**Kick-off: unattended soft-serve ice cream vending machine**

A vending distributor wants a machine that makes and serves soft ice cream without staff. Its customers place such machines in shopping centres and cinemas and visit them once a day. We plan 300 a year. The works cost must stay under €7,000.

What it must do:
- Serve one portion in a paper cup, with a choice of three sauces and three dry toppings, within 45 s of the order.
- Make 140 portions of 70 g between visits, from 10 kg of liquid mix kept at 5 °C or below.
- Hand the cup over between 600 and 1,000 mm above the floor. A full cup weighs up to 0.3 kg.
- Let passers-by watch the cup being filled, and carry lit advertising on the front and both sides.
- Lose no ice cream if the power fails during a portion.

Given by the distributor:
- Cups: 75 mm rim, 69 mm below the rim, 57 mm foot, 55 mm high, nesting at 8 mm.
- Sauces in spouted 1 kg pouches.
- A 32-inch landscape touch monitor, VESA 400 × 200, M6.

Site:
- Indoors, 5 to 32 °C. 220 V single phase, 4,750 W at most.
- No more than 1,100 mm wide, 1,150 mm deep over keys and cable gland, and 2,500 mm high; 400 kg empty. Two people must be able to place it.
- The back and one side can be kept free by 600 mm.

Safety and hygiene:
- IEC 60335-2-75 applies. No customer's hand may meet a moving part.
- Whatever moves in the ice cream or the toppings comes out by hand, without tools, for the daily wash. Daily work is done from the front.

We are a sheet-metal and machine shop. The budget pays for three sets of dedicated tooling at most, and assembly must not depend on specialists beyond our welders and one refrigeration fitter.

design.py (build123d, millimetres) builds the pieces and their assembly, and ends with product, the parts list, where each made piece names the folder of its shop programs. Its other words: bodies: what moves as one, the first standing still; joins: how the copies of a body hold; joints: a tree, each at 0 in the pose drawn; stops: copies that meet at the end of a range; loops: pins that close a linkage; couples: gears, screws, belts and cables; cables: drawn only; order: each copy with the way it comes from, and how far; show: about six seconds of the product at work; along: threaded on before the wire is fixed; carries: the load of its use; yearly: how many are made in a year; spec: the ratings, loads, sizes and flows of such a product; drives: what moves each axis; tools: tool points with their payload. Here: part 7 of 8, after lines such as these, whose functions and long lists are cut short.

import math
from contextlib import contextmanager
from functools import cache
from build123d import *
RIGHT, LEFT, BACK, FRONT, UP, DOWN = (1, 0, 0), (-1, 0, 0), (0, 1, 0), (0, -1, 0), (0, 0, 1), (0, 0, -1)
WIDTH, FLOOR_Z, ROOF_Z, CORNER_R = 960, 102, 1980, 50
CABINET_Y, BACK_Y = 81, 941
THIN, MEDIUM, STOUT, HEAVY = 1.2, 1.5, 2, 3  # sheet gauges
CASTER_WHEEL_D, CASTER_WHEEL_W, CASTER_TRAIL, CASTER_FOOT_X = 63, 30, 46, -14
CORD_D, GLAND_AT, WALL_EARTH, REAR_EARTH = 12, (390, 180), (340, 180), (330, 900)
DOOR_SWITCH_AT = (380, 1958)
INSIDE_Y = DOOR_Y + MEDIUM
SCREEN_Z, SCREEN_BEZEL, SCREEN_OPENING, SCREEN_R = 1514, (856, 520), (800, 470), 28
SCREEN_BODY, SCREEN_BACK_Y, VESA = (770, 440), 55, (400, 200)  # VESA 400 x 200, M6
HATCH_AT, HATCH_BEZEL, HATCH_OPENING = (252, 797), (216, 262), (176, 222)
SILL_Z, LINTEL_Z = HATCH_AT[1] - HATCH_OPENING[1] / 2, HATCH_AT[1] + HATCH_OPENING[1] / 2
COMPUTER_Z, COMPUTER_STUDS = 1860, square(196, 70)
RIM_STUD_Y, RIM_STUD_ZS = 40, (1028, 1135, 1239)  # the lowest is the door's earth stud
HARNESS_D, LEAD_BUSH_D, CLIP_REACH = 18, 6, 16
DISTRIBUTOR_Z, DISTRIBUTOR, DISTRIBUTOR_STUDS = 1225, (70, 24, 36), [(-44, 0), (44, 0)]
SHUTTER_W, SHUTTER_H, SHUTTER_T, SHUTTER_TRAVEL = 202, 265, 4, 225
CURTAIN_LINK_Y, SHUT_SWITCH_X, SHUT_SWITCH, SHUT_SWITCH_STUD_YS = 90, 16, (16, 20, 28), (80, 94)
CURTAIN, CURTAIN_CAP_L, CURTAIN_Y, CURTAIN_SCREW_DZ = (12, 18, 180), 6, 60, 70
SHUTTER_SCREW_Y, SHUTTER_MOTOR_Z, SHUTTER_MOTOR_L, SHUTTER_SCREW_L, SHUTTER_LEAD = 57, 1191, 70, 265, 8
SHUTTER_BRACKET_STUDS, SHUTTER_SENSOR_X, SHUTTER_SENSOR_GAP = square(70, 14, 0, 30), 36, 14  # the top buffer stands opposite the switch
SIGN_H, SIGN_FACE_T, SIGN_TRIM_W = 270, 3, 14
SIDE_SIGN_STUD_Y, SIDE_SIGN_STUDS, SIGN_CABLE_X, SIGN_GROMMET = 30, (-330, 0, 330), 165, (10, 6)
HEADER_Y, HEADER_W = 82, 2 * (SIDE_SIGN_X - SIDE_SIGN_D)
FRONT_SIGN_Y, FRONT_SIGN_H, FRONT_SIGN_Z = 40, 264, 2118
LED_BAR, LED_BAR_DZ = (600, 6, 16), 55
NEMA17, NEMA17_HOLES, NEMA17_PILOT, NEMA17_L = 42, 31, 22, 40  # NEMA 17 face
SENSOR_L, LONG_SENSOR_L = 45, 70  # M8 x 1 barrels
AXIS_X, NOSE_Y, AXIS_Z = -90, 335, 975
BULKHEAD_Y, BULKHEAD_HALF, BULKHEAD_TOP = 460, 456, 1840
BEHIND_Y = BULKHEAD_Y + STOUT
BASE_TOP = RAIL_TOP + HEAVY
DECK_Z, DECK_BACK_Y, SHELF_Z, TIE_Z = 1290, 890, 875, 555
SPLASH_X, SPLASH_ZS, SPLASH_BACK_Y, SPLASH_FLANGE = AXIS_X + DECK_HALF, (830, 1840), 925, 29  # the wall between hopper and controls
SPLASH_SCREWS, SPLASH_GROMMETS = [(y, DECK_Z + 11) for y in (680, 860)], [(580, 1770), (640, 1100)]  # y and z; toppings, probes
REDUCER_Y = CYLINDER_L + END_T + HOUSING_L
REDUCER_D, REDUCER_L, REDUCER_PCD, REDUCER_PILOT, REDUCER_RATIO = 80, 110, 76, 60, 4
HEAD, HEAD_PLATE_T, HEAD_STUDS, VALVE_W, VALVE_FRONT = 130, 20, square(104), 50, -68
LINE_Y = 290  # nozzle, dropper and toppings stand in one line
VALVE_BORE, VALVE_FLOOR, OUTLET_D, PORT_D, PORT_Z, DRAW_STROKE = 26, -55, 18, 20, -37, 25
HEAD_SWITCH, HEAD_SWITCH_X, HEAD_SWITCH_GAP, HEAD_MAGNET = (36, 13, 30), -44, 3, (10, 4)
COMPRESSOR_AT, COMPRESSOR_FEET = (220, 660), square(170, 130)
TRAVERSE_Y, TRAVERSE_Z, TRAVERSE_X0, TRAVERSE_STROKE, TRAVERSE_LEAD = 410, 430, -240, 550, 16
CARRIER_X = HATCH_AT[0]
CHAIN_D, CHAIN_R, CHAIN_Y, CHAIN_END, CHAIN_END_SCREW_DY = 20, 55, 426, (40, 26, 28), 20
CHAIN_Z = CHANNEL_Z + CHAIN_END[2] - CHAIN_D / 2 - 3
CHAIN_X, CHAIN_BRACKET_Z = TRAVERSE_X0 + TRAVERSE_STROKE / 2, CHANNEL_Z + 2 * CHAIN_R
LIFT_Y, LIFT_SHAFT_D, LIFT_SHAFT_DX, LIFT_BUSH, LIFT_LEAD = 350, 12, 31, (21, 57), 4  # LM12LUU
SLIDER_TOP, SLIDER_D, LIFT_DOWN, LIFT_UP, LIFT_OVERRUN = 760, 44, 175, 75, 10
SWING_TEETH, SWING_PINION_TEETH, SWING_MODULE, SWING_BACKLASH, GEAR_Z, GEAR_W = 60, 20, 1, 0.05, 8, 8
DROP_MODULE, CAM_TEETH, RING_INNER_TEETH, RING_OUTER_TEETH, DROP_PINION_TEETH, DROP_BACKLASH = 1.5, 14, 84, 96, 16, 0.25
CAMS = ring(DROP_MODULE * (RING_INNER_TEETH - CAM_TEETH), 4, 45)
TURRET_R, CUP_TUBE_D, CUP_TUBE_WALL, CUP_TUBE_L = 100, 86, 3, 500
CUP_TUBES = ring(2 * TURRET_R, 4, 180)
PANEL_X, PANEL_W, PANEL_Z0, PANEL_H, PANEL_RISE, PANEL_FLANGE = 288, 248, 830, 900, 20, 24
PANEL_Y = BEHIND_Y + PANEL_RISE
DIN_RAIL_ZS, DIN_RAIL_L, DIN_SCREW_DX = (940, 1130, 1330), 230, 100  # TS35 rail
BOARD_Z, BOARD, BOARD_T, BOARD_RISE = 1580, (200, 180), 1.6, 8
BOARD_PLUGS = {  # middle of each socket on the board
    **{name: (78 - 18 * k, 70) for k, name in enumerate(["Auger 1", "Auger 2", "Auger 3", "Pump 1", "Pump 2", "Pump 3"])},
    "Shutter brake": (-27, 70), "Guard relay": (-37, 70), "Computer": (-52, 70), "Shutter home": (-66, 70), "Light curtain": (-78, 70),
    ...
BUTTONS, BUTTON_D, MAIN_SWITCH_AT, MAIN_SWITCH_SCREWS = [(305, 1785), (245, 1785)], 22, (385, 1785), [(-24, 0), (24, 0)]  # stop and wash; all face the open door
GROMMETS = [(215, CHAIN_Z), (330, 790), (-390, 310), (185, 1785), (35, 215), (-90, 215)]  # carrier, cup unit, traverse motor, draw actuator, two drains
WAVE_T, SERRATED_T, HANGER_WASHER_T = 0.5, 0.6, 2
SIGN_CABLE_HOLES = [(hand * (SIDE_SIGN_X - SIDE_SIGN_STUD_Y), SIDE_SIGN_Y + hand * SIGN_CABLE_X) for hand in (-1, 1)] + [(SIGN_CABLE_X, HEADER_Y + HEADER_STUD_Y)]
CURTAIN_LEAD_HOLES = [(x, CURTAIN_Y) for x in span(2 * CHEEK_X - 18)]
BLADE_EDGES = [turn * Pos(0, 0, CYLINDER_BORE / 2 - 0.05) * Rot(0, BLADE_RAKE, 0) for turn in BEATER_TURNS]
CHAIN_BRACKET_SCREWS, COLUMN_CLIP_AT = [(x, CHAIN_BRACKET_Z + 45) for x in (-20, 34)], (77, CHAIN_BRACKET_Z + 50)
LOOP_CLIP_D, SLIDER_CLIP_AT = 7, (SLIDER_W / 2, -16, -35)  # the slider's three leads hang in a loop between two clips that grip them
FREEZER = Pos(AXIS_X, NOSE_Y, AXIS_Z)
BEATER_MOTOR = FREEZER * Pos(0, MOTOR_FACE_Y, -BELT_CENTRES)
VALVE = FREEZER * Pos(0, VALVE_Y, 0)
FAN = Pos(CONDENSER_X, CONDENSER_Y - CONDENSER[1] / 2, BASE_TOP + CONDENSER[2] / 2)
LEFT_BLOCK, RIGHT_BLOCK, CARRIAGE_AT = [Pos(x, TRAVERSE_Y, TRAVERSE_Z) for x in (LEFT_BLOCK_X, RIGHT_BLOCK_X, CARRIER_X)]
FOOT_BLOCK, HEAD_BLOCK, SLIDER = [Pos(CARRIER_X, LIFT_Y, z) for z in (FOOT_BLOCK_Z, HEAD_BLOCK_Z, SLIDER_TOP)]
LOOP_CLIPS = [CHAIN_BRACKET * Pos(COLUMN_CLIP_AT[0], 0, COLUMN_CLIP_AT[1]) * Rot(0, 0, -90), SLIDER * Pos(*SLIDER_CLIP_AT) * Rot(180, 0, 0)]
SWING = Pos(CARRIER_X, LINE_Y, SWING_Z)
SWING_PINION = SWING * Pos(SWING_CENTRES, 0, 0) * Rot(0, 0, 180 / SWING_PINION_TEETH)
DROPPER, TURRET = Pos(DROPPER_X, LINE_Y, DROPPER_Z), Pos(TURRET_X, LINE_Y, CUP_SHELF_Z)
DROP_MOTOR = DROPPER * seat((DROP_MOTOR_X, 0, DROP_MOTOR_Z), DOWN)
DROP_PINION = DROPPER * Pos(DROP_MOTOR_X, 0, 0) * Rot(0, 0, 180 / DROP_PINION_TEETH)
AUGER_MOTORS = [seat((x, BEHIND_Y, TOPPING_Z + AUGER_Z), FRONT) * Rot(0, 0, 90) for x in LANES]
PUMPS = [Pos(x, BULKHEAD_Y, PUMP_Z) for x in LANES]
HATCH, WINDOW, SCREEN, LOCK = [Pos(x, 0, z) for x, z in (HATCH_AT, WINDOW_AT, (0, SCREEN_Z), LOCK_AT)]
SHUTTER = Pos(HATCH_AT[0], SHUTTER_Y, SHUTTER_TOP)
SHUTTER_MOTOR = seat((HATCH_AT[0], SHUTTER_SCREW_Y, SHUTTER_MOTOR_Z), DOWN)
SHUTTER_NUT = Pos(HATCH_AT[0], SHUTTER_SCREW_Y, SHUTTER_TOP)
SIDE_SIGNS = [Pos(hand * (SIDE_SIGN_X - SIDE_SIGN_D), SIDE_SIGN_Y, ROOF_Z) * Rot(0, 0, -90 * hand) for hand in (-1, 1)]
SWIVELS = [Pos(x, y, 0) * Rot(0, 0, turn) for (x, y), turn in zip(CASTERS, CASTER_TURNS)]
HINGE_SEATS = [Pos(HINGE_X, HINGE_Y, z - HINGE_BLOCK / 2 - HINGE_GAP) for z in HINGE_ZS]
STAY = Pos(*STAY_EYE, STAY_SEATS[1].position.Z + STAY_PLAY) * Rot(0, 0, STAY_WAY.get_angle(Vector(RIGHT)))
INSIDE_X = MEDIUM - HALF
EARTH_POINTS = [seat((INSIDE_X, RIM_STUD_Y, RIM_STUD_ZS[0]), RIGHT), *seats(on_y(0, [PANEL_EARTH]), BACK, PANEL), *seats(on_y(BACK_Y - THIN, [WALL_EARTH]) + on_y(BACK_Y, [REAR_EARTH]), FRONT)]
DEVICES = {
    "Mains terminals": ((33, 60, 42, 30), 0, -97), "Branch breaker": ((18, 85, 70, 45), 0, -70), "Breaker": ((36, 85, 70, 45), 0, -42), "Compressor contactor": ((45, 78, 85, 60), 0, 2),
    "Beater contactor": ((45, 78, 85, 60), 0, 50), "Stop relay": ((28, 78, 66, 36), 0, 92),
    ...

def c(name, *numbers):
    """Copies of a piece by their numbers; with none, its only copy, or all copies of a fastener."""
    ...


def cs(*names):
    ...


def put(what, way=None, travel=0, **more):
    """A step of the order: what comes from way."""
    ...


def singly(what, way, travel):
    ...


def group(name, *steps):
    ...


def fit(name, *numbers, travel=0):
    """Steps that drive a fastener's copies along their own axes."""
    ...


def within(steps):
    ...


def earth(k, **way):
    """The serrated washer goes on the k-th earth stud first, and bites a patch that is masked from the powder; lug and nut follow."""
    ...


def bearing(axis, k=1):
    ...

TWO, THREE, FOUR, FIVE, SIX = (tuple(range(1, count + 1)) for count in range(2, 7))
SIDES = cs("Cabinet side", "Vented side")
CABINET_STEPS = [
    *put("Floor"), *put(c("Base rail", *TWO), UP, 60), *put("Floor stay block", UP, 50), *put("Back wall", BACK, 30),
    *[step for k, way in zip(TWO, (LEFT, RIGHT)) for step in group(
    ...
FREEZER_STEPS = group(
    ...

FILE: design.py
    put("Suction pipe", path=[[0, 0, 14], [450, 0, 0]]), put("Liquid pipe", path=[[0, 0, 14], [450, 0, 0]]), put(c("Branch", *TWO), path=[[0, 0, 14], [0, -120, 0]]),
    put(c("Expansion valve", *TWO) + c("Hopper regulator"), path=[[0, 0, 14], [0, -150, 0]]),
    group("bypass", put(c("Hot gas tee", 1)), put("Bypass valve", RIGHT, 15)), put(["@bypass"], path=[[0, 0, 12], [0, 40, 0], [0, 0, -20], [450, 0, 0]]), put("Bypass pipe", RIGHT, 350),
    group("cylinder", put("Evaporator coil"), put("Freezing cylinder", FRONT, 290), put("Cylinder flange", FRONT, 30), put("Cylinder end", BACK, 20), put("Feed tube", UP, 20), put(c("Flange spacer", *FOUR), FRONT, 15),
          group("hopper", put("Deck"), fit("Deck clinch nut"), put(c("Drain stub", 1), DOWN, 10), put("Hopper", UP, 160), put("Hopper coil", DOWN, 130)), put(["@hopper"], UP, 380),
          put("Foam", in_place="poured"), put(c("Valve bulb", *TWO), DOWN, 160), put(cs("Hopper thermistor", "Cylinder thermistor", "Level sensor"), RIGHT, 70)),
    put(["@cylinder"], UP, 600), fit("Deck screw"), put("Suction pipe lagging", in_place="opened"), put("Suction jacket", in_place="wound"), put("Valve jacket", in_place="wound"),
    put("Condenser collar", BACK, 20),
    group("reducer", put("Drive housing"), put(cs("Reducer", "Reducer output", "Reducer input"), BACK, 80), fit("Reducer screw, thread lock", travel=35), put(c("Drain stub", 2), DOWN, 15)),
    put(["@reducer"], BACK, 300), put("Drive bracket", BACK, 300), fit("Cylinder screw", travel=260), fit("Drive bracket bolt, thread lock"),
    put("Pulse bracket", BACK, 160), put("Pulse bracket screw, thread lock", path=[[0, 0, 50], [400, 0, 0]]),
    put("Beater pulse switch", BACK, 50), fit("Pulse switch nut", 1, travel=28), fit("Pulse switch nut", 2, travel=20),
    put("Reducer pulley", BACK, 45), put("Reducer pulley set screw, thread lock", path=[[0, 0, 80], [0, 200, 0]]), put("Belt", in_place="wound"),
    group("bulkhead", put("Bulkhead"), fit("Bulkhead clinch nut"), fit("Pump clinch nut"), group("nose", put("Nose"), fit("Nose clinch nut", travel=130), fit("Head switch clinch nut", travel=130)), put(["@nose"], FRONT, 20),
          put(c("Grommet", *SIX), FRONT, 10),
          *[put(c("Auger motor", k) + c("Auger motor shaft", k), BACK, 25) for k in THREE], fit("Auger motor screw, thread lock"),
          *[put(c("Sauce pump", k) + c("Sauce pump rotor", k), FRONT, 70) for k in THREE], fit("Pump screw"),
          put(cs("Stop button", "Wash button"), FRONT, 50), put(c("Button nut", *TWO), BACK, 50), put("Main switch", BACK, 35), fit("Main switch screw"),
          group("controls", put("Electrical plate"), fit("Board standoff"), fit("Earth stud", 2, travel=35), fit("Rail clinch nut", travel=22), put(c("DIN rail", *THREE), BACK, 20), fit("Rail screw"),
                *[put(name, BACK, 20) for name in DEVICES], put("Controller board", BACK, 20), fit("Board screw")),
          put(["@controls"], BACK, 20), put("Splash wall", BACK, 30), put(c("Splash grommet", *TWO), RIGHT, 10), fit("Plate screw"), earth(2)),
    put(["@bulkhead"], FRONT, 700), fit("Bulkhead screw"), fit("Splash wall screw"), fit("Flange screw"), put("Mouth ring", FRONT, 10), fit("Head stud, thread lock"), put("Head switch", FRONT, 20), fit("Head switch screw"),
) + put(["@freezer"], FRONT, 900) + fit("Base bolt", travel=200) + fit("Post screw")
HEAD_STEPS = [
    *group("actuator", put("Actuator bracket"), put(cs("Draw actuator", "Draw actuator rod"), UP, 100), fit("Actuator screw, thread lock")), *put(["@actuator"], FRONT, 100), *fit("Actuator bracket screw"),
    *put("Shaft seal", FRONT, 300),
    *group("beater", put("Beater shaft"), put(c("Blade carrier", *THREE), FRONT, 280), put("Beater worm", FRONT, 95),
           *[put(c("Scraper blade", k), [round(v, 4) for v in Plane(edge).z_dir], 30) for k, edge in zip(THREE, BLADE_EDGES)]),
    *put(["@beater"], FRONT, 400),
    *group("head", put("Dispensing head"), put("Head magnet", UP, 10), put("Head O-ring", BACK, 10), put("Beater bush", BACK, 20), put("Star nozzle", DOWN, 10), fit("Nozzle screw"),
           group("piston", put("Draw piston"), put(c("Piston O-ring", *TWO), in_place="opened")), put(["@piston"], UP, 130)),
    *put(["@head"], FRONT, 80), *put(c("Hand nut", *FOUR), FRONT, 25), *put("Pull pin", RIGHT, 35), *put("Air tube", UP, 175),
    *group("lid", put("Hopper lid"), put("Lid knob", UP, 10), fit("Lid knob screw")), *put(["@lid"], UP, 30),
]
# Swing and turret: the upper bearing is pressed onto the bare spindle, and the lower follows in the housing, by its inner ring, with the spindle's top on the anvil
ARM_STEPS = group(
    "slider", put("Swing plate"), put("Swing sleeve", UP, 40), fit("Sleeve screw"),
    put(cs("Swing motor", "Swing motor rotor"), DOWN, 30), fit("Swing motor screw"), put("Swing pinion", UP, 20), fit("Pinion set screw, thread lock"),
    group("spindle", put("Swing spindle"), put(bearing("Swing", 2), DOWN, 42), put("Swing wheel", UP, 35)), put(["@spindle"], UP, 60), put(bearing("Swing", 1), DOWN, 16),
    put("Spindle clip", LEFT, 14), put("Gear cover", UP, 45), fit("Cover screw"),
    put("Swing home switch", UP, 50), fit("Swing switch nut"), put("Swing buffer", UP, 60),
    group("arm", put("Cup arm"), put("Cup sensor", DOWN, 10), fit("Cup sensor screw")), put(["@arm"], UP, 20), fit("Arm screw, thread lock"),
    group("bushings", put("Lift slider"), put(c("Lift bushing", *TWO), UP, 60)), put(["@bushings"], DOWN, 60), fit("Slider screw"),
    put(c("Column clip", 2), RIGHT, 20), fit("Column clip screw", 2))
LIFT_STEPS = group(
    "lift", ARM_STEPS, put(["@slider"]),
    group("lift motor", put("Lift foot block"), put(c("Lift buffer", 1), UP, 14), put("Lift home switch", DOWN, 20), fit("Lift switch nut", travel=35),
          put(cs("Lift motor", "Lift lead screw"), DOWN, 380), fit("Lift motor screw")),
    put(["@lift motor"], DOWN, 180), put("Lift lead nut", UP, 120), fit("Lift nut screw"),
    group("lift head", put("Lift head block"), put(c("Lift buffer", 2), DOWN, 14), put(bearing("Lift"), UP, 12)), put(["@lift head"], UP, 30),
    put(c("Lift shaft", *TWO), UP, 380), fit("Lift set screw"), put("Lift column", BACK, 20), fit("Lift block screw"),
    group("chain bracket", put("Chain bracket"), fit("Chain clinch nut", 3, 4, 5), put(c("Chain end", 2), UP, 20), fit("Chain end screw, thread lock", 3, 4), put(c("Column clip", 1), FRONT, 20), fit("Column clip screw", 1)),
    put(["@chain bracket"], BACK, 20), fit("Chain bracket screw, thread lock"))
CHAIN_STEPS = group("chain trough", put("Chain trough"), fit("Chain clinch nut", *TWO), put(c("Chain end", 1), UP, 20), fit("Chain end screw, thread lock", *TWO))
TRAVERSE_STEPS = group(
    "traverse", put("Traverse carriage"), put(c("Traverse bushing", *TWO), RIGHT, 85), put(cs("Ball screw", "Ball nut"), LEFT, 200), fit("Ball nut screw"),
    group("motor end", put("Motor end block"), put(bearing("Traverse", 1), RIGHT, 12), put(c("Traverse buffer", 1), RIGHT, 14)), put(["@motor end"], LEFT, 70),
    group("home end", put("Home end block"), put(bearing("Traverse", 2), LEFT, 12), put(c("Traverse buffer", 2), LEFT, 14), put("Traverse home switch", RIGHT, 40), fit("Traverse switch nut", travel=35)),
    put(["@home end"], RIGHT, 40), put(c("Traverse shaft", *TWO), RIGHT, 720), put("Traverse bed", BACK, 20), fit("End block screw, thread lock"), fit("Traverse set screw"),
    put("Coupling", LEFT, 20), put("Motor lantern", LEFT, 50), put(cs("Traverse motor", "Traverse motor rotor"), LEFT, 30), fit("Traverse motor screw"), fit("Coupling set screw, thread lock", travel=30))
CUP_STEPS = group(
    "cup unit", put("Cup shelf"), put(c("Cup shelf gusset", *TWO), DOWN, 140), fit("Dropper standoff"),
    group("turret housing", put("Turret spindle"), put(bearing("Turret", 2), DOWN, 66), put("Turret housing", DOWN, 66), put(bearing("Turret", 1), DOWN, 25)), put(["@turret housing"], UP, 20),
    group("turret drive", put("Turret saddle"), fit("Saddle clinch nut", travel=20), put(cs("Turret motor", "Turret motor shaft"), DOWN, 25), fit("Turret motor screw, thread lock")), put(["@turret drive"], DOWN, 30), fit("Turret housing screw"),
    fit("Turret set screw, thread lock"), put("Turret index switch", UP, 25), fit("Turret switch nut", travel=20),
    group("dropper", put("Dropper case"), put(cs("Dropper motor", "Dropper motor shaft"), UP, 120), fit("Dropper motor washer", travel=22), fit("Dropper motor screw"), put(c("Scroll cam", *FOUR), DOWN, 45),
          put("Dropper pinion", DOWN, 25), put("Dropper set screw, thread lock", path=[list(Plane(DROP_PINION).x_dir * 15), [0, 0, -25]]),
          put("Ring gear", DOWN, 25), put("Dropper base", DOWN, 15)),
    put(["@dropper"], DOWN, 120), fit("Dropper washer"), fit("Dropper screw"),
    group("magazine", put(c("Turret spider", 1)), fit("Index screw"), fit("Index washer"), fit("Index nut"), put(c("Cup tube", *FOUR), UP, 80), put(c("Turret spider", 2), UP, 100)), put(["@magazine"], UP, 80),
    *[put(name, path=[[0, 0, 30], [140, 140, 0]]) for name in ("Spider washer", "Spider screw")])
TOPPING_STEPS = [
    *put("Topping shelf", FRONT, 200), *fit("Topping shelf screw"), *fit("Auger drive pin"),
    *[step for k in THREE for step in group(
        f"bin {k}", put(c("Auger trough", k)), put(c("Topping bin", k), UP, 45), put(c("Bin cap", k), UP, 20),
        group(f"auger {k}", put(c("Auger hub", k)), put(c("Auger coil", k), FRONT, 25)), put([f"@auger {k}"], BACK, 170)) + put([f"@bin {k}"], FRONT, 200)],
    *group("funnel", put("Funnel plate"), put(c("Funnel half", 1), DOWN, 20), put(c("Funnel half", 2), DOWN, 110), put(c("Sauce nozzle", *THREE), UP, 115)), *put(["@funnel"], FRONT, 200),
    *put(c("Trough screw", *SIX), path=[[0, 0, -130], [0, -400, 0]]), *put("Pouch tray", FRONT, 160), *fit("Pouch tray screw"), *put(c("Sauce pouch", *THREE), path=[[0, 0, 85], [0, -160, 0], [60, 0, -120], [0, -300, 0]]),
    *group("drip tray", put("Drip tray"), put(c("Drip tray end", 1), RIGHT, 10), put(c("Drip tray end", 2), LEFT, 10)), *put(["@drip tray"], path=[[0, 0, 20], [0, -400, 0]]),
]

DOOR_STEPS = group(
    "door", put("Door skin"), fit("Door stud"), fit("Guide stud"), fit("Screen stud"),
    group("hinge rim", put("Hinge rim"), fit("Rim stud"), fit("Earth stud", 1), put(c("Hinge block", *TWO), RIGHT, 40)), put(["@hinge rim"], BACK, 60), put("Lock rim", BACK, 60), put("Door stay block", BACK, 60),
    singly(c("Hatch collar", *TWO), FRONT, 40), put(cs("Upper door panel", "Lower door panel"), FRONT, 40),
    put(c("Hinge pin", *TWO), UP, 38), fit("Hinge screw"), put(c("Lead bush", *FIVE), BACK, 60), put(cs("Upper edge light", "Lower edge light"), FRONT, 40),
    group("pane", put("Window pane"), put("Pane gasket", in_place="opened")), put(["@pane"], BACK, 80),
    put(c("Long pane clamp", *TWO) + c("Short pane clamp", *TWO), BACK, 70), fit("Pane nut"),
    *[put(cs(*(f"{name} {part}" for name in ("Screen", "Window", "Hatch"))), FRONT, 20) for part in ("foam tape", "light frame", "LED tape", "bezel")],
    group("screen", put(cs("Touchscreen", "Touchscreen panel")), put(c("Screen bracket", *TWO), BACK, 50), fit("Screen screw")), put(["@screen"], BACK, 100), fit("Screen nut"),
    group("shutter", put("Shutter"), put("Shutter lug", BACK, 10), fit("Shutter lug screw"), fit("Shutter lug nut", travel=35), put("Shutter lead nut", UP, 20), fit("Shutter nut screw"),
          put(c("Shutter guide", 1), RIGHT, 15), put(c("Shutter guide", 2), LEFT, 15),
          group("shutter drive", put("Shutter motor bracket"), put(cs("Shutter motor", "Shutter lead screw"), UP, 280), fit("Shutter motor screw, thread lock"),
                put("Shutter top buffer", DOWN, 14), fit("Top buffer nut")),
          put(["@shutter drive"], UP, 260)),
    put(["@shutter"], BACK, 60),
    group("liner", put("Hatch sill"), put("Left hatch cheek", LEFT, 10), put("Right hatch cheek", RIGHT, 10), group("lintel", put("Hatch lintel"), fit("Lintel stud")), put(["@lintel"], UP, 100),
          put(c("Lintel grommet", *TWO), DOWN, 10), put(c("Light curtain", *TWO), FRONT, 40), fit("Curtain screw"), put("Shutter shut switch", UP, 15), fit("Shut switch nut")),
    put(["@liner"], BACK, 40), fit("Guide nut"), put(c("Speaker", *TWO) + cs("Computer", "Door distributor", "Shutter buffer"), BACK, 50), fit("Door nut", travel=70),
    *[put(what, path=[[0, 0, dz], [0, 80, 0]]) for what, dz in (("Shutter home switch", 12), (c("Shutter switch nut", 1), -8), (c("Shutter switch nut", 2), 42))],
    put(cs("Lock body", "Lock barrel", "Lock keys"), FRONT, 160), fit("Lock nut", travel=120), put("Lock cam", BACK, 10), fit("Lock cam washer"), fit("Lock cam screw, thread lock"),
    put(c("Harness clip", *TWO), RIGHT, 14), put("Rim nut", path=[[30, 0, 0], [0, 70, 0]]), earth(1, path=[[30, 0, 0], [0, 70, 0]]), put("Door seal", BACK, 130),
    put("Door stay", BACK, 160), put(c("Stay screw, thread lock", 1), path=[[0, 0, 25], [0, 170, 0]]))
SIDE_SIGN_STEPS = [
    *[step for k in TWO for way in [(LEFT, RIGHT)[k - 1]] for step in group(
        f"side sign {k}", put(c("Side sign box", k)), fit("Sign stud", *range(3 * k - 2, 3 * k + 1)), put(c("LED bar", 2 * k - 1, 2 * k), way, 50),
        *[put(c(f"Side sign {part}", k), way, 10) for part in ("seal", "face", "trim")]) + put([f"@side sign {k}"], UP, 20)],
    *fit("Sign nut", *range(1, 7), travel=70), *put(c("Roof grommet", *TWO), DOWN, 70),
]
FRONT_SIGN_STEPS = [
    *group("front sign", put("Header"), fit("Sign stud", 7, 8, 9), singly(c("Front sign rim", *TWO), FRONT, 50), put("Front sign land", FRONT, 10), put("Header grommet", BACK, 45), put(c("LED bar", 5, 6), FRONT, 50),
           *[put(name, FRONT, 10) for name in ("Front sign seal", "Front sign face", "Front sign trim", "Roundel ring", "Roundel face")]),
    *put(["@front sign"], UP, 290), *put(c("Sign nut", 7, 8, 9) + c("Roof grommet", 3), path=[[0, 0, -70], [0, 700, 0], [0, 0, -200], [0, 200, 0]]),
]
ORDER = [
    *CABINET_STEPS, *FREEZER_STEPS, *HEAD_STEPS, *TRAVERSE_STEPS, *put(["@traverse"], FRONT, 400), *CHAIN_STEPS, *put(["@chain trough"], FRONT, 400), *fit("Bed screw, thread lock"),
    *LIFT_STEPS, *put(["@lift"], FRONT, 350), *fit("Column screw"),
    *CUP_STEPS, *put(["@cup unit"], path=[[0, -12, 0], [0, 0, 60], [0, -400, 0]]), *fit("Cup shelf screw"), *put(c("Cup stack", *THREE), UP, 505), *TOPPING_STEPS,
    *put("Door switch", FRONT, 30), *fit("Door switch nut", 1, travel=50), *put(c("Door switch nut", 2), path=[[0, 25, 0], [0, 0, -45], [0, -60, 0]]),
    *SIDE_SIGN_STEPS, *DOOR_STEPS, *put(["@door"], path=[[0, 0, 11], [-18, 0, 0], [0, -450, 0]]),
    *put(c("Stay screw, thread lock", 2), path=[[0, 0, 1760], [0, 700, 0], [0, 0, -200], [0, 200, 0]]), *put("Cup", path=[[0, 0, 12], [0, -250, 0]]), *FRONT_SIGN_STEPS,
    *group("rear panel", put("Rear panel"), fit("Earth stud", 4), earth(4), put("Outlet mesh", FRONT, 10)), *put(["@rear panel"], BACK, 20), *fit("Rear panel screw"),
]

BODIES = {
    "frame": ["Floor-1"],
    **{f"caster {k}": [f"Caster {part}-{k}" for part in ("body", "foot", "thumbwheel")] for k in FOUR}, **{f"caster wheel {k}": c("Caster wheel", k) for k in FOUR},
    "stay": c("Door stay"), "lock": cs("Lock barrel", "Lock keys", "Lock cam", "Lock cam washer", "Lock cam screw, thread lock"),
    "shutter": cs("Shutter", "Shutter lug", "Shutter lug screw", "Shutter lug nut", "Shutter lead nut", "Shutter nut screw"), "shutter screw": c("Shutter lead screw"),
    "beater": cs("Beater shaft", "Beater worm", "Reducer output") + c("Blade carrier", *THREE) + c("Scraper blade", *THREE),
    "reducer input": cs("Reducer input", "Reducer pulley", "Reducer pulley set screw, thread lock"), "beater rotor": cs("Beater motor rotor", "Motor pulley", "Motor pulley set screw, thread lock"), "fan": c("Fan impeller"),
    "piston": cs("Draw piston", "Pull pin", "Draw actuator rod") + c("Piston O-ring", *TWO),
    "ball screw": cs("Ball screw", "Coupling", "Coupling set screw, thread lock", "Traverse motor rotor") + c("Traverse bearing inner", *TWO), "lift screw": cs("Lift lead screw", "Lift bearing inner"),
    "arm": cs("Swing spindle", "Spindle clip", "Swing wheel", "Cup arm", "Arm screw, thread lock", "Cup sensor", "Cup sensor screw", "Cup") + c("Swing bearing inner", *TWO),
    "swing rotor": cs("Swing motor rotor", "Swing pinion", "Pinion set screw, thread lock"),
    "dropper pinion": cs("Dropper pinion", "Dropper set screw, thread lock", "Dropper motor shaft"), "ring gear": c("Ring gear"), **{f"cam {k}": c("Scroll cam", k) for k in FOUR},
    "turret": cs("Turret spindle", "Turret motor shaft", "Turret set screw, thread lock", "Spider washer", "Spider screw", "Index screw", "Index washer", "Index nut") + c("Turret bearing inner", *TWO) + c("Turret spider", *TWO) + c("Cup tube", *FOUR),
    **{f"cup stack {k}": c("Cup stack", k) for k in THREE},
    **{f"auger {k}": [f"Auger {part}-{k}" for part in ("hub", "coil", "motor shaft", "drive pin")] for k in THREE}, **{f"pump {k}": c("Sauce pump rotor", k) for k in THREE},
}
for body, members in (("door", within(DOOR_STEPS)), ("slider", within(ARM_STEPS) + cs("Lift lead nut", "Lift nut screw")),
                      ("carriage", within(LIFT_STEPS) + cs("Traverse carriage", "Ball nut", "Ball nut screw", "Column screw") + c("Traverse bushing", *TWO))):
    BODIES[body] = [copy for copy in members if not any(copy in others for others in BODIES.values())]


def joins(kind, base, others):
    return [[copy, base, kind] for copy in others]


def pairs(kind, ones, others):
    return [[a, b, kind] for a, b in zip(ones, others)]


JOINS = [
    # Cabinet and door: MIG and TIG, ground flush before coating
    *joins("weld", "Floor-1", c("Base rail", *TWO) + SIDES + c("Back wall")), *joins("weld", "Roof-1", SIDES + c("Back wall")),
    *[j for k, wall in zip(TWO, SIDES) for j in joins("weld", wall, c("Corner post", 2 * k - 1, 2 * k) + c("Bulkhead post", k) + c("Seal land", k) + c("Back wall"))],
    *joins("weld", "Floor stay block-1", cs("Floor", "Base rail")), *joins("weld", "Door stay block-1", cs("Door skin", "Hinge rim")),
    *joins("weld", "Corner post-1", c("Hinge bracket", *TWO)), *pairs("press", c("Hinge bush", *TWO), c("Hinge bracket", *TWO)), *joins("press", "Back wall-1", c("Rear clinch nut")),
    *joins("glue", "Vented side-1", c("Insect mesh", *TWO)), ["Outlet mesh-1", "Rear panel-1", "glue"], *pairs("press", c("Earth stud"), cs("Hinge rim", "Electrical plate", "Back wall", "Rear panel")),
    *pairs("crimp", cs("Rivet nut", "Base rivet nut", "Caster rivet nut"),
           [copy for name, count in (("Bulkhead post", 4), ("Front upright", 5), ("Deck rail", 2), ("Base rail", 2), ("Base rail", 8)) for copy in c(name, *TWO) for _ in range(count)]),
    *joins("weld", "Door skin-1", cs("Hinge rim", "Lock rim", "Upper door panel", "Lower door panel") + c("Hatch collar", *TWO) + c("Hinge block", *TWO)),
    *joins("weld", "Hinge rim-1", c("Hinge block", *TWO) + c("Lock rim")), *joins("glue", "Door seal-1", cs("Hinge rim", "Lock rim")),
    *joins("press", "Hatch lintel-1", c("Lintel stud")), *joins("snap", "Hatch lintel-1", c("Lintel grommet", *TWO)),
    *joins("press", "Door skin-1", cs("Door stud", "Guide stud", "Screen stud") + c("Lead bush", *FIVE)), *joins("press", "Hinge rim-1", c("Rim stud")), *joins("glue", "Door skin-1", cs("Upper edge light", "Lower edge light", "Shutter buffer")),
    # The pane's gasket is bedded in silicone, and clamped
    *joins("glue", "Upper door panel-1", cs("Screen foam tape", "Window foam tape", "Hatch foam tape", "Pane gasket")),
    *[j for name in ("Screen", "Window", "Hatch") for j in joins("glue", f"{name} light frame-1", cs(f"{name} foam tape", f"{name} bezel", f"{name} LED tape"))],
    *[j for cheek in cs("Left hatch cheek", "Right hatch cheek") for j in joins("weld", cheek, cs("Hatch sill", "Hatch lintel"))],
    # Signs
    *[j for k in TWO for j in joins("press", f"Side sign box-{k}", c("Sign stud", *range(3 * k - 2, 3 * k + 1))) + joins("glue", f"Side sign box-{k}", c("LED bar", 2 * k - 1, 2 * k) + c("Side sign seal", k))],
    *pairs("snap", c("Roof grommet", *THREE), c("Side sign box", *TWO) + c("Header")), ["Header grommet-1", "Header-1", "snap"],
    *pairs("glue", c("Side sign seal", *TWO) + c("Side sign trim", *TWO), c("Side sign face", *TWO) * 2), *joins("press", "Header-1", c("Sign stud", 7, 8, 9)), *joins("weld", "Header-1", c("Front sign rim", *TWO)),
    *joins("glue", "Header-1", c("LED bar", 5, 6)), *joins("weld", "Front sign land-1", c("Front sign rim", *TWO)), ["Front sign seal-1", "Front sign land-1", "glue"],
    *joins("glue", "Front sign face-1", cs("Front sign seal", "Front sign trim", "Roundel ring")), ["Roundel face-1", "Roundel ring-1", "glue"],
    *joins("weld", "Freezer base-1", c("Front upright", *TWO) + c("Rear upright", *TWO)),
    *[j for k in TWO for post in ("Front", "Rear") for j in joins("weld", f"{post} upright-{k}", c("Deck rail", k) + c("Shelf rail", k))],
    *joins("weld", "Frame tie-1", c("Rear upright", *TWO)), *joins("weld", "Drive shelf-1", c("Shelf rail", *TWO)), ["Nose-1", "Bulkhead-1", "weld"], *joins("snap", "Bulkhead-1", c("Grommet", *SIX)),
    *joins("press", "Bulkhead-1", cs("Bulkhead clinch nut", "Pump clinch nut")), *joins("press", "Nose-1", cs("Nose clinch nut", "Head switch clinch nut", "Mouth ring")),
    *joins("press", "Freezer base-1", c("Base clinch nut")), *joins("press", "Drive shelf-1", cs("Shelf clinch nut", "Pulse clinch nut")),
    *joins("weld", "Freezing cylinder-1", cs("Cylinder flange", "Cylinder end", "Feed tube")), *joins("weld", "Hopper-1", cs("Feed tube", "Deck")), *joins("glue", "Cylinder flange-1", c("Flange spacer", *FOUR)),
    ["Drain stub-1", "Deck-1", "weld"], ["Drain stub-2", "Drive housing-1", "glue"], *joins("press", "Deck-1", c("Deck clinch nut")), *joins("snap", "Splash wall-1", c("Splash grommet", *TWO)),
    *joins("solder", "Evaporator coil-1", c("Freezing cylinder") + c("Expansion valve", 1) + c("Branch", 2)), *joins("solder", "Hopper coil-1", cs("Hopper", "Hopper regulator", "Hot gas tee")),
    *joins("solder", "Compressor-1", c("Suction pipe") + c("Hot gas tee", 2) + c("Service valve", 1)), *joins("solder", "Receiver drier-1", c("Liquid pipe") + c("Service valve", 2)),
    *joins("solder", "Condenser-1", cs("Discharge pipe", "Receiver drier")), *joins("solder", "Hot gas tee-2", cs("Discharge pipe", "Bypass pipe")),
    *joins("solder", "Hot gas tee-1", c("Expansion valve", 2) + c("Bypass valve")), ["Bypass pipe-1", "Bypass valve-1", "solder"], *joins("glue", "Evaporator coil-1", cs("Suction jacket", "Valve jacket")),
    *joins("solder", "Branch-1", c("Liquid pipe") + c("Expansion valve", *TWO)), *joins("solder", "Branch-2", cs("Suction pipe", "Hopper regulator")),
    *pairs("clamp", c("Valve bulb", *TWO), cs("Evaporator coil", "Hopper coil")), ["Suction pipe lagging-1", "Suction pipe-1", "glue"], ["Condenser collar-1", "Condenser-1", "glue"],
    *joins("glue", "Foam-1", cs("Hopper", "Hopper thermistor", "Cylinder thermistor", "Level sensor")), ["Shaft seal-1", "Cylinder end-1", "press"], ["Beater bush-1", "Dispensing head-1", "press"],
    ["Hopper lid-1", "Hopper-1", "rests"], ["Air tube-1", "Feed tube-1", "rests"], *pairs("rests", c("Drip tray") * 2, c("Base rail", *TWO)), *joins("weld", "Drip tray-1", c("Drip tray end", *TWO)),
    *joins("weld", "Beater shaft-1", c("Blade carrier", *THREE)), ["Head magnet-1", "Dispensing head-1", "glue"], ["Pull pin-1", "Draw piston-1", "snap"],
    # Carrier: glue is retaining compound. The journals of the bought screws are drawn at their nominal size
    *joins("glue", "Traverse carriage-1", c("Traverse bushing", *TWO)), *joins("glue", "Lift slider-1", c("Lift bushing", *TWO)),
    *pairs("glue", c("Traverse bearing outer", *TWO), cs("Motor end block", "Home end block")), *joins("press", "Ball screw-1", c("Traverse bearing inner", *TWO)),
    ["Lift bearing outer-1", "Lift head block-1", "glue"], ["Lift bearing inner-1", "Lift lead screw-1", "press"],
    *joins("glue", "Swing sleeve-1", c("Swing bearing outer", *TWO)), *joins("press", "Swing spindle-1", c("Swing bearing inner", *TWO)), ["Swing wheel-1", "Swing spindle-1", "glue"], ["Spindle clip-1", "Swing spindle-1", "snap"],
    *pairs("press", c("Chain clinch nut"), c("Chain trough") * 2 + c("Chain bracket") * 3), ["Cup-1", "Cup arm-1", "rests"],
    # Cups, toppings, controls
    *joins("glue", "Turret housing-1", c("Turret bearing outer", *TWO)), *joins("press", "Turret spindle-1", c("Turret bearing inner", *TWO)),
    *joins("weld", "Cup shelf-1", c("Cup shelf gusset", *TWO)), *joins("press", "Cup shelf-1", c("Dropper standoff")), *joins("press", "Turret saddle-1", c("Saddle clinch nut")),
    *[j for spider in c("Turret spider", *TWO) for j in joins("glue", spider, c("Cup tube", *FOUR))],
    *joins("weld", "Funnel plate-1", c("Funnel half", *TWO) + c("Sauce nozzle", *THREE)), ["Funnel half-1", "Funnel half-2", "weld"], *pairs("weld", c("Auger coil", *THREE), c("Auger hub", *THREE)),
    *pairs("press", c("Auger drive pin"), c("Auger motor shaft", *THREE)), *pairs("rests", c("Topping bin", *THREE), c("Auger trough", *THREE)), *pairs("rests", c("Bin cap", *THREE), c("Topping bin", *THREE)),
    *joins("rests", "Pouch tray-1", c("Sauce pouch", *THREE)),
    *joins("press", "Electrical plate-1", cs("Board standoff", "Rail clinch nut")), *[[f"{name}-1", f"DIN rail-{rail + 1}", "snap"] for name, (_, rail, _) in DEVICES.items()],
]


def joint(name, kind, on, moves, at, axis, travel=None, **more):
    at = at.position if isinstance(at, Location) else at
    return {"name": name, "type": kind, "on": on, "moves": moves, "at": list(at), "axis": list(axis), **({"range": list(travel)} if travel else {}), **more}


STOWED = {"swing": -90}  # the controller swings the arm out of the hatch before the carrier travels or lifts
JOINTS = [
    joint("traverse", "slide", "frame", "carriage", CARRIAGE_AT, RIGHT, (TRAVERSE_X0 - CARRIER_X, TRAVERSE_X0 + TRAVERSE_STROKE - CARRIER_X), after=STOWED),
    joint("lift", "slide", "carriage", "slider", SLIDER, UP, (-LIFT_DOWN, LIFT_UP), after=STOWED),
    joint("swing", "hinge", "slider", "arm", SWING, UP, (-90, 90)),
    joint("traverse screw", "hinge", "frame", "ball screw", LEFT_BLOCK, RIGHT), joint("lift screw", "hinge", "carriage", "lift screw", FOOT_BLOCK, UP),
    joint("swing rotor", "hinge", "slider", "swing rotor", SWING_PINION, UP),
    joint("turret", "hinge", "frame", "turret", TURRET, UP), joint("cup release", "hinge", "frame", "dropper pinion", DROP_MOTOR, UP), joint("ring gear", "hinge", "frame", "ring gear", DROPPER, UP),
    *[joint(f"cup stack {k}", "slide", "turret", f"cup stack {k}", TURRET * Pos(x, y, 0), UP, (0, CUP_TUBE_L + 5), loose=True) for k, (x, y) in zip(THREE, CUP_TUBES[1:])],
    *[joint(f"cam {k}", "hinge", "frame", f"cam {k}", DROPPER * Pos(x, y, 0), UP) for k, (x, y) in zip(FOUR, CAMS)],
    joint("beater", "hinge", "frame", "beater", FREEZER * Pos(0, REDUCER_Y, 0), BACK), joint("reducer input", "hinge", "frame", "reducer input", FREEZER * Pos(0, REDUCER_Y + REDUCER_L, 0), BACK),
    joint("beater rotor", "hinge", "frame", "beater rotor", BEATER_MOTOR, BACK), joint("fan", "hinge", "frame", "fan", FAN * Pos(0, -60, 0), BACK),
    joint("draw", "slide", "frame", "piston", VALVE, UP, (0, DRAW_STROKE)),
    *[joint(f"auger {k}", "hinge", "frame", f"auger {k}", at, BACK) for k, at in zip(THREE, AUGER_MOTORS)], *[joint(f"pump {k}", "hinge", "frame", f"pump {k}", at, BACK) for k, at in zip(THREE, PUMPS)],
    joint("door", "hinge", "frame", "door", HINGE_SEATS[0], DOWN, (0, 90), after={"lock": 90}, holds_by="hand"),
    joint("stay", "hinge", "door", "stay", STAY, UP),
    joint("lock", "hinge", "door", "lock", LOCK, FRONT, (0, 90), holds_by=["Lock barrel-1", "Lock body-1"]),
    joint("shutter", "slide", "door", "shutter", SHUTTER, DOWN, (0, SHUTTER_TRAVEL)), joint("shutter screw", "hinge", "door", "shutter screw", SHUTTER_MOTOR, DOWN),
    *[joint(f"caster {k}", "hinge", "frame", f"caster {k}", at * Pos(0, 0, FLOOR_Z - 10), UP) for k, at in zip(FOUR, SWIVELS)],
    *[joint(f"caster wheel {k}", "hinge", f"caster {k}", f"caster wheel {k}", at * Pos(CASTER_TRAIL, 0, CASTER_WHEEL_D / 2), Plane(at).y_dir) for k, at in zip(FOUR, SWIVELS)],
]
COUPLES = [
    {"follows": "traverse screw", "drive": "traverse", "ratio": -360 / TRAVERSE_LEAD, "between": cs("Ball screw", "Ball nut"), "unit": True},
    {"follows": "lift screw", "drive": "lift", "ratio": -360 / LIFT_LEAD, "between": cs("Lift lead screw", "Lift lead nut"), "unit": True},
    {"follows": "shutter screw", "drive": "shutter", "ratio": -360 / SHUTTER_LEAD, "between": cs("Shutter lead screw", "Shutter lead nut"), "unit": True},
    {"follows": "swing rotor", "drive": "swing", "ratio": -SWING_TEETH / SWING_PINION_TEETH, "between": cs("Swing pinion", "Swing wheel")},
    {"follows": "ring gear", "drive": "cup release", "ratio": -DROP_PINION_TEETH / RING_OUTER_TEETH, "between": cs("Ring gear", "Dropper pinion")},
    *[{"follows": f"cam {k}", "drive": "ring gear", "ratio": RING_INNER_TEETH / CAM_TEETH, "between": c("Scroll cam", k) + c("Ring gear")} for k in FOUR],
    {"follows": "reducer input", "drive": "beater", "ratio": REDUCER_RATIO, "between": cs("Reducer input", "Reducer output"), "unit": True},
    {"follows": "beater rotor", "drive": "reducer input", "between": cs("Motor pulley", "Reducer pulley"), "belt": "Belt-1"},
]


def drive(name, by, rated, peak, speed, **more):
    return {"joint": name, "by": by, "rated": rated, "peak": peak, "speed": speed, **more}


DRIVES = [
    drive("traverse", cs("Traverse motor", "Traverse motor rotor"), 200, 400, 200), drive("lift", cs("Lift motor", "Lift lead screw"), 80, 200, 80),
    drive("swing", cs("Swing motor", "Swing motor rotor"), 0.9, 1.1, 90), drive("shutter", cs("Shutter motor", "Shutter lead screw"), 40, 48, 80, brake=True),
    drive("turret", cs("Turret motor", "Turret motor shaft"), 2, 2.5, 30), drive("cup release", cs("Dropper motor", "Dropper motor shaft"), 1, 1.2, 180),
    drive("beater", cs("Beater motor", "Beater motor rotor"), 52, 90, 1050), drive("draw", cs("Draw actuator", "Draw actuator rod"), 300, 400, 15),
    drive("fan", cs("Fan motor", "Fan impeller"), 0.3, 0.4, 8100),
    *[drive(f"auger {k}", c("Auger motor", k) + c("Auger motor shaft", k), 1, 2, 360) for k in THREE],
    *[drive(f"pump {k}", c("Sauce pump", k) + c("Sauce pump rotor", k), 0.3, 0.6, 600) for k in THREE],
]


# ---- Cables
def legs(axes, *values):
    """A way in straight legs: each runs along its axis up to its value."""
    return list(zip(axes, values))


def onto(axes, point):
    return [(axis, tuple(point)["xyz".index(axis)]) for axis in axes]


def lane(way, k):
    """The way of the k-th cable in a loom."""
    u, v = LOOM_SLOTS[k]
    return [(axis, value + LOOM_PITCH * {"x": u, "y": v, "z": -u - v}[axis]) for axis, value in way]


def beside(point, k):
    return [value for _, value in lane(onto("xyz", point), k)]


def run(start, *ways, body="frame"):
    corners = [Vector(*start)]
    for axis, value in sum(ways, []):
        corner = Vector(*(value if name == axis else old for name, old in zip("xyz", corners[-1])))
        corners += [corner] * ((corner - corners[-1]).length > 0.01)
    return body, corners


def cable(d, finish, *runs):
    """A cable along runs, with bends of four diameters' radius. Between two runs it hangs free."""
    through, r = [], 4 * d
    for body, corners in runs:
        for a, b in zip(corners, corners[1:]):
            length, way = (b - a).length, (b - a).normalized()
            near, far = r * (a is not corners[0]), length - r * (b is not corners[-1])
            places = [near, far] if far > near + 1 else [0] if not near else [length] if far == length else [length / 2] * (length > 1.5 * r)
            through += [[body, [round(v, 1) for v in a + way * place], list(way)] for place in places]
    return {"d": d, "finish": finish, "through": through}


def pole(name, end, dx=0):
    """A terminal on top (1) of a unit on the rails, or under it (-1)."""
    (_, height, _, shoulder), rail, x = DEVICES[name]
    return PANEL_X + x + dx, PANEL_Y + 4 + shoulder / 2, DIN_RAIL_ZS[rail] + end * height / 2


def plug(name):
    u, v = BOARD_PLUGS[name]
    return PANEL_X - u, PANEL_Y + BOARD_RISE + BOARD_T, BOARD_Z + v


def jumper(d, finish, start, end, z, over=None):
    """From terminal to terminal at the height z; over gives the depth and the second height of one that passes over a row."""
    return cable(d, finish, run(start, legs("z", z) + legs("yz", *over or ()), onto("xyz", end)))


def spot(frame, *point):
    return tuple((frame * Pos(*point)).position)


def to_door(d, finish, k, start, first, last):
    """Over the bulkhead, down the left wall, across the hinge and up through the clips."""
    return cable(d, finish, run(start, first, lane(OVER_THE_TOP, k)), run(beside(HINGE_LOOP, k), lane(legs("z", RIM_STUD_ZS[-1] + 28), k), last, body="door"))


def to_carriage(d, finish, k, start, first, last, *runs):
    """Through the bulkhead and the drag chain."""
    return cable(d, finish, run(start, first, lane(TO_CARRIER, k)), run(beside(CHAIN_MOUTH, k), lane(legs("x", LIFT_LOOP_X), k), last, body="carriage"), *runs)


def to_slider(d, finish, k, start, first, last, *runs):
    """On down through the bracket's clip, round the hanging loop, and up through the slider's clip."""
    u, v = LOOP_SLOTS[k]
    fixed, moving = [(*spot(clip, LOOP_CLIP_D / 2 + 1 + u, CLIP_REACH + v, 0)[:2], LIFT_LOOP_Z) for clip in LOOP_CLIPS]
    beyond = run(moving, legs("zx", SLIDER_TOP - 8 - u, LIFT_LOOP_X - u), lane(legs("zy", SLIDER_TOP - 85, LINE_Y), k), last, body="slider")
    return to_carriage(d, finish, k, start, first, lane(legs("z", COLUMN_CLIP_AT[1] + 30), k) + onto("yxz", fixed), beyond, *runs)


def to_cup_unit(d, finish, k, start, last):
    return cable(d, finish, run(start, lane(TO_CUP_UNIT, k), last))


def to_lamp(dx, end, way, hole, y):
    """From the distributor on the door, through a hole to the back of a light strip."""
    return cable(3, LOW_VOLTS, run(distributor(end, dx), way, legs("xzy", *hole, y), body="door"))


def lug(k, beyond=0):
    """The mouth of the k-th earth lug, or a point in line with it."""
    return spot(EARTH_POINTS[k - 1], 0, 17 + beyond, SERRATED_T + 2.5)


def distributor(end, dx):
    return dx, INSIDE_Y + 14, DISTRIBUTOR_Z + end * DISTRIBUTOR[2] / 2


MAINS, LOW_VOLTS, MOTOR, SIGNAL, EARTH, HOSE = "black rubber", "#b3261e plastic", "black plastic", "#8a8f96 plastic", "#9bbf30 plastic", "#f3efe6 plastic"
LOOM_PITCH, LOOM_SLOTS = 4.2, [(0, 0), (1, 0), (-1, 0), (0, 1), (0, -1), (1, -1), (-1, 1), (1, 1), (-1, -1)]
LOOP_SLOTS = {1: (1.5, 0), 3: (-1.4, 1.4), 4: (-1.4, -1.4)}  # where three cables of the loom lie in the clips of the lift's loop
RIGHT_LANE, LEFT_LANE, FRONT_LANE, OVER_ROWS = 430, 152, 425, 625
OVER_THE_TOP = legs("yzxyzy", OVER_ROWS, 1900, -426, 200, 1050, 100)
HINGE_LOOP = (INSIDE_X + HARNESS_D / 2 + 1, RIM_STUD_Y + CLIP_REACH, RIM_STUD_ZS[1] - 35)
TO_CARRIER = legs("yxzxyx", 512, RIGHT_LANE, *GROMMETS[0][::-1], CHAIN_Y, CHAIN_X - CHAIN_END[0] / 2)
LIFT_LOOP_X = CARRIER_X + COLUMN_CLIP_AT[0] + CLIP_REACH
LIFT_LOOP_Z = SLIDER_TOP + SLIDER_CLIP_AT[2] - 8 - (LIFT_DOWN + LIFT_OVERRUN) / 2  # the loop's bend sinks half as far as the slider, and stays below its clip
CHAIN_MOUTH = (CARRIER_X - CHAIN_END[0] / 2, CHAIN_Y, CHAIN_Z + 2 * CHAIN_R)
TO_CUP_UNIT = legs("yxzxy", 555, RIGHT_LANE, *GROMMETS[1][::-1], FRONT_LANE)
TO_TOPPINGS, TO_FREEZER = legs("yzx", *SPLASH_GROMMETS[0], -440), legs("yzxyzx", 560, 1450, LEFT_LANE, *SPLASH_GROMMETS[1], SPLASH_X - 22)
SIGN_BARS = [[spot(sign, -SIGN_CABLE_X, THIN + LED_BAR[1] / 2, SIGN_H / 2 + z) for z in (-LED_BAR_DZ - LED_BAR[2] / 2, LED_BAR[2] / 2 - LED_BAR_DZ, LED_BAR_DZ - LED_BAR[2] / 2)] for sign in SIDE_SIGNS]
FRONT_BARS = [(x, HEADER_Y - LED_BAR[1] / 2, FRONT_SIGN_Z + z) for x, z in ((SIGN_CABLE_X + 60, LED_BAR_DZ - LED_BAR[2] / 2), (0, LED_BAR_DZ - LED_BAR[2] / 2), (0, LED_BAR[2] / 2 - LED_BAR_DZ))]
COMPUTER_FOOT, CURTAIN_TOP = COMPUTER_Z - 55, HATCH_AT[1] + CURTAIN[2] / 2

# Rails
#   220 V, 21.5 A at most: cord 3 x 4 mm2 > mains terminals > main switch > RCBO 32 A > compressor and beater, each with its overload, and > C6 breaker > both supplies and the fan.
#   Earth, 4 mm2, goes to a stud of its own on the door, the electrical plate, the cabinet and the rear panel; motors and supplies have it in their leads.
#   24 V, 10 A: drive supply > fused terminals > controller board (1.7 A: processor, sensors, coils, valves, brake), > buffer module (0.5 A while it charges), and > stop relay >
#     shutter driver (0.4 A) and three carrier drivers (5.8 A of phase current, 3.6 A from the rail). The board's motor rail (3.1 A) leaves by its stop loop and comes back through stop and guard relay.
#   12 V, 16.6 A: screen supply > fused terminals > router (0.4 A), signs (3.5 A) and, by two single cores of 4 mm2, the door's distributor (11 A).
#   5 V, 0.3 A: on the controller board, for its processor, the Hall encoders and the step inputs.
# Loads and inputs
#   Compressor 1500 W and fan 80 W: compressor contactor. Beater motor 1100 W: beater contactor. The board switches both coils.
#   Cylinder valve, 8 W: a MOSFET, by way of the beater contactor's auxiliary contact, so that the cylinder is never cooled round a still beater.
#     Freezing ends when the beater's pulses slow to the motor's rated slip, or at -7 C on the thermistor; at night short runs hold the cylinder at +2 C.
#   Hopper valve and bypass valve, 8 W each: one MOSFET, which follows the hopper's thermistor. The compressor runs while either coil is fed.
#   Traverse 2.8 A: DM542. Lift and swing 1.5 A, and the shutter 0.4 A, which keeps its push under 50 N: a DM422 each. All have a step and direction lead and a home switch.
#   Shutter brake 5 W: a MOSFET, by the shutter motor's lead. It is lifted only while the shutter moves, and holds it against 350 N without power.
#   Dropper, turret, three augers and three pumps, 1.2 A at stall: a MOSFET each. Draw actuator 2 A: H-bridge, through the draw relay. All are on the motor rail; their Hall encoders share their leads.
#   Cup sensor, turret index, level switch, beater pulse, two thermistors, the light curtain's signal output and a spare contact of each relay: inputs of the board.
# Stops, which need no processor
#   Stop button and door switch hold the stop relay, which cuts all four steppers, the board's motor rail and the beater's coil; only the hopper's cooling goes on.
#   The shutter's shut switch and the light curtain hold the guard relay, which cuts the motor rail and opens the step returns of the three carrier drivers: behind an open hatch
#     nothing moves, and the motors keep their holding current (8 N at the cup on the swing, 400 N on the traverse). After each sale the arm swings to its home switch at the stowed end.
#   The head switch lies in series with the beater's coil, and nothing bridges it: with the head off, the beater can't run.
#   The draw relay's coil is on the motor rail. When that drops, for whatever reason, the relay lays the actuator on the buffer module, which runs the valve shut (33 J of its 100).
#   The wash button, while it is held down, bridges the door switch for the beater's coil and the motor rail, but not for the steppers; stop button and head switch still cut.
CABLES = [
    # Mains
    cable(CORD_D, MAINS, run((GLAND_AT[0], BACK_Y + 180, 6), legs("yzyz", BACK_Y + 80, GLAND_AT[1], 850, 825), onto("yxz", pole("Mains terminals", -1, -8)))),
    *[cable(6, MAINS, run(start, legs("zyxzxy", z, OVER_ROWS + 8 * k, RIGHT_LANE + 24, MAIN_SWITCH_AT[1] + 24 * k - 12, MAIN_SWITCH_AT[0], BEHIND_Y + 55)))
      for k, (start, z) in enumerate([(pole("Mains terminals", -1, 10), 868), (pole("Breaker", -1, 6), 860)])],
    jumper(5, MAINS, pole("Breaker", 1, 8), pole("Compressor contactor", 1, 6), 1006), jumper(5, MAINS, pole("Breaker", 1, 2), pole("Beater contactor", 1), 1018),
    jumper(3, MAINS, pole("Breaker", 1, -8), pole("Branch breaker", 1, -4), 1000),
    *[jumper(5, MAINS, pole("Branch breaker", -1, 6 * k - 6), end, 874, (OVER_ROWS - 30, z))
      for k, (end, z) in enumerate([(pole("Drive supply", -1, 4), 1040), (pole("Screen supply", -1, 10), 1040), (pole("Compressor contactor", 1, -12), 1030)])],
    cable(8, MAINS, run(pole("Compressor contactor", -1), legs("zyxzx", 860, COMPRESSOR_AT[1], 385, BASE_TOP + 130, COMPRESSOR_AT[0] + 125))),
    cable(6, MAINS, run(pole("Compressor contactor", -1, -12), legs("z", 852), onto("yzx", spot(FAN, 46, -76, 0)))),
    cable(8, MAINS, run(pole("Beater contactor", -1), legs("z", 862), onto("yzx", spot(BEATER_MOTOR, 112, -115, -5)))),
    cable(4, EARTH, run(pole("Mains terminals", 1, -4), legs("z", 1020), lane(OVER_THE_TOP[:-2], 7), legs("zy", 1110, 100)), run(lug(1, 30), onto("z", lug(1)), body="door")),
    cable(4, EARTH, run(pole("Mains terminals", 1, -12), legs("z", 974)), run(lug(2, 4), onto("z", lug(2)))),
    cable(4, EARTH, run(pole("Mains terminals", 1, 4), legs("zyxz", 1000, 900, WALL_EARTH[0], 260), onto("yz", lug(3)))),
    cable(4, EARTH, run(pole("Mains terminals", 1, 12), legs("zyxzyz", 1010, 760, REAR_EARTH[0], 980, 860, 1080), onto("yz", lug(4)))),
    # 24 V and 12 V
    jumper(4, LOW_VOLTS, pole("Drive supply", 1), pole("Low voltage terminals", 1, -14), 1222), jumper(4, LOW_VOLTS, pole("Screen supply", 1), pole("Low voltage terminals", 1, -24), 1213),
    jumper(4, LOW_VOLTS, pole("Low voltage terminals", -1, 10), pole("Stop relay", 1, -9), 1040), jumper(3, LOW_VOLTS, pole("Low voltage terminals", -1, 24), pole("Router", -1), 1060),
    *[jumper(3, LOW_VOLTS, pole("Stop relay", 1, 4 * k - 4), end, 1000 + 4 * k, (OVER_ROWS - 12, 1250 - 4 * k)) for k, end in enumerate([pole("Shutter driver", -1, -5), pole("Guard relay", -1, -9)])],
    *[jumper(3, LOW_VOLTS, pole("Shutter driver", -1, 6 - 3.5 * k), pole(f"{axis} driver", -1, -5), 1256 + 4 * k) for k, axis in enumerate(["Traverse", "Lift", "Swing"])],
    jumper(3, LOW_VOLTS, pole("Low voltage terminals", 1, 29), pole("Buffer module", -1), 1228), jumper(3, LOW_VOLTS, pole("Buffer module", -1, -15), pole("Draw relay", -1, 4), 1255),
    jumper(3, LOW_VOLTS, pole("Guard relay", -1, 9), pole("Draw relay", -1, -4), 1265),
    cable(4, LOW_VOLTS, run(plug("Stop loop"), legs("yz", 570, 1440), onto("xyz", pole("Guard relay", 1, -10)))),
    cable(4, LOW_VOLTS, run(pole("Low voltage terminals", 1, -6), legs("zyz", 1200, 585, 1430), onto("xzy", plug("Supply")))),
    *[cable(5, LOW_VOLTS, run(pole("Low voltage terminals", 1, 12 + 6 * k), legs("zyz", 1190, OVER_ROWS + 20, 1925 + 6 * k), legs("xyz", *hole, ROOF_Z + 35), onto("xz", bars[0])))
      for k, (hole, bars) in enumerate(zip(SIGN_CABLE_HOLES, SIGN_BARS))],
    cable(5, LOW_VOLTS, run(pole("Low voltage terminals", 1, 24), legs("zyz", 1190, OVER_ROWS + 20, 1915), legs("xyzy", *SIGN_CABLE_HOLES[2], FRONT_SIGN_Z, 62), onto("xyz", FRONT_BARS[0]))),
    *[cable(5, LOW_VOLTS, run(bars[1], onto("z", bars[2]))) for bars in (*SIGN_BARS, FRONT_BARS)],
    # Controller to drivers, contactors and relays; buttons and door switch
    *[cable(3, SIGNAL, run(plug(f"{axis} driver"), legs("yz", 519, 1412 + 6 * k), onto("xz", pole(f"{axis} driver", 1)))) for k, axis in enumerate(["Traverse", "Lift", "Swing", "Shutter"])],
    *[cable(3, SIGNAL, run(plug(name), legs("yz", OVER_ROWS - 20, 1046 + 4 * k), onto("xyz", pole(name, 1, 12)))) for k, name in enumerate(["Compressor contactor", "Beater contactor", "Stop relay"])],
    *[jumper(3, SIGNAL, pole("Guard relay", -1, 4 - 4 * k), pole(f"{axis} driver", -1), 1226 + 4 * k) for k, axis in enumerate(["Traverse", "Lift", "Swing"])],
    jumper(3, SIGNAL, pole("Stop relay", -1), pole("Beater contactor", -1, 14), 880),
    cable(4, SIGNAL, run(pole("Beater contactor", -1, 19), legs("zxyzxzyxzxyz", 868, RIGHT_LANE + 20, 565, 1836, GROMMETS[3][0] - 4, GROMMETS[3][1] + 5, 433, 133, DECK_Z - 22, AXIS_X + HEAD_SWITCH_X - 12,
                                                                 NOSE_Y - HEAD_SWITCH[1] / 2, AXIS_Z + HEAD / 2 + HEAD_SWITCH_GAP + HEAD_SWITCH[2]))),
    *[cable(3, SIGNAL, run(plug(name), legs("yz", 545 + 5 * k, 1400), onto("xyz", end)))
      for k, (name, end) in enumerate([("Shutter brake", pole("Shutter driver", 1, -6)), ("Guard relay", pole("Guard relay", 1, -5)), ("Light curtain", pole("Guard relay", 1))])],
    *[cable(3, SIGNAL, run(pole("Stop relay", -1, 6 * k - 11), legs("zxyzxzy", 884 - 5 * k, RIGHT_LANE + 14, 550 + 5 * k, 1830, x, z, BULKHEAD_Y + 45))) for k, (x, z) in enumerate(BUTTONS)],
    cable(3, SIGNAL, run(pole("Stop relay", -1, 10), legs("zxyzxyzy", 875, RIGHT_LANE + 14, 600, 1880, DOOR_SWITCH_AT[0], 200, DOOR_SWITCH_AT[1], INSIDE_Y + 74))),
    # Door
    *[to_door(4, LOW_VOLTS, slot, pole("Low voltage terminals", 1, 5 * k), legs("z", 1205), onto("xyz", distributor(1, -24 - 6 * k))) for k, slot in enumerate((0, 6))],
    to_door(3, SIGNAL, 2, plug("Computer"), [], legs("zxyz", COMPUTER_FOOT - 36, -60, INSIDE_Y + 18, COMPUTER_FOOT)),
    to_door(4, SIGNAL, 3, pole("Router", 1, 12), legs("z", 1215), legs("zxyz", COMPUTER_FOOT - 44, -35, INSIDE_Y + 18, COMPUTER_FOOT)),
    to_door(4, MOTOR, 1, pole("Shutter driver", 1, 6), legs("z", 1415), legs("x", HATCH_AT[0] - 60) + onto("zyx", spot(SHUTTER_MOTOR, -NEMA17 / 2, 0, -20))),
    to_door(3, SIGNAL, 4, plug("Shutter home"), [], onto("xyz", spot(SHUTTER_NUT, SHUTTER_SENSOR_X, 0, SHUTTER_SENSOR_GAP + SENSOR_L))),
    to_door(3, SIGNAL, 5, pole("Guard relay", 1, 5), legs("z", 1420), legs("xyzyz", HATCH_AT[0] + CURTAIN_LEAD_HOLES[0][0] - 1.5, CURTAIN_LINK_Y, LINTEL_Z + 60, CURTAIN_Y, CURTAIN_TOP)),
    to_door(3, SIGNAL, 8, pole("Guard relay", 1, 10), legs("z", 1426), legs("xyzxy", HATCH_AT[0] - 50, 125, LINTEL_Z + 20, HATCH_AT[0] + SHUT_SWITCH_X, SHUTTER_SCREW_Y + 3 + SHUT_SWITCH[1] / 2)),
    cable(3, SIGNAL, run((HATCH_AT[0] + CURTAIN_LEAD_HOLES[0][0] + 1.5, CURTAIN_Y, CURTAIN_TOP),
                         legs("zyxyz", LINTEL_Z + 45, CURTAIN_LINK_Y, HATCH_AT[0] + CURTAIN_LEAD_HOLES[1][0], CURTAIN_Y, CURTAIN_TOP), body="door")),
    cable(4, LOW_VOLTS, run(distributor(1, 5), legs("z", SCREEN_Z - SCREEN_BODY[1] / 2), body="door")),
    cable(3, LOW_VOLTS, run(distributor(1, 25), legs("zyzyz", DISTRIBUTOR_Z + 55, 75, COMPUTER_FOOT - 35, INSIDE_Y + 18, COMPUTER_FOOT), body="door")),
    cable(6, MOTOR, run((60, INSIDE_Y + 16, COMPUTER_FOOT), legs("z", SCREEN_Z + SCREEN_BODY[1] / 2), body="door")),
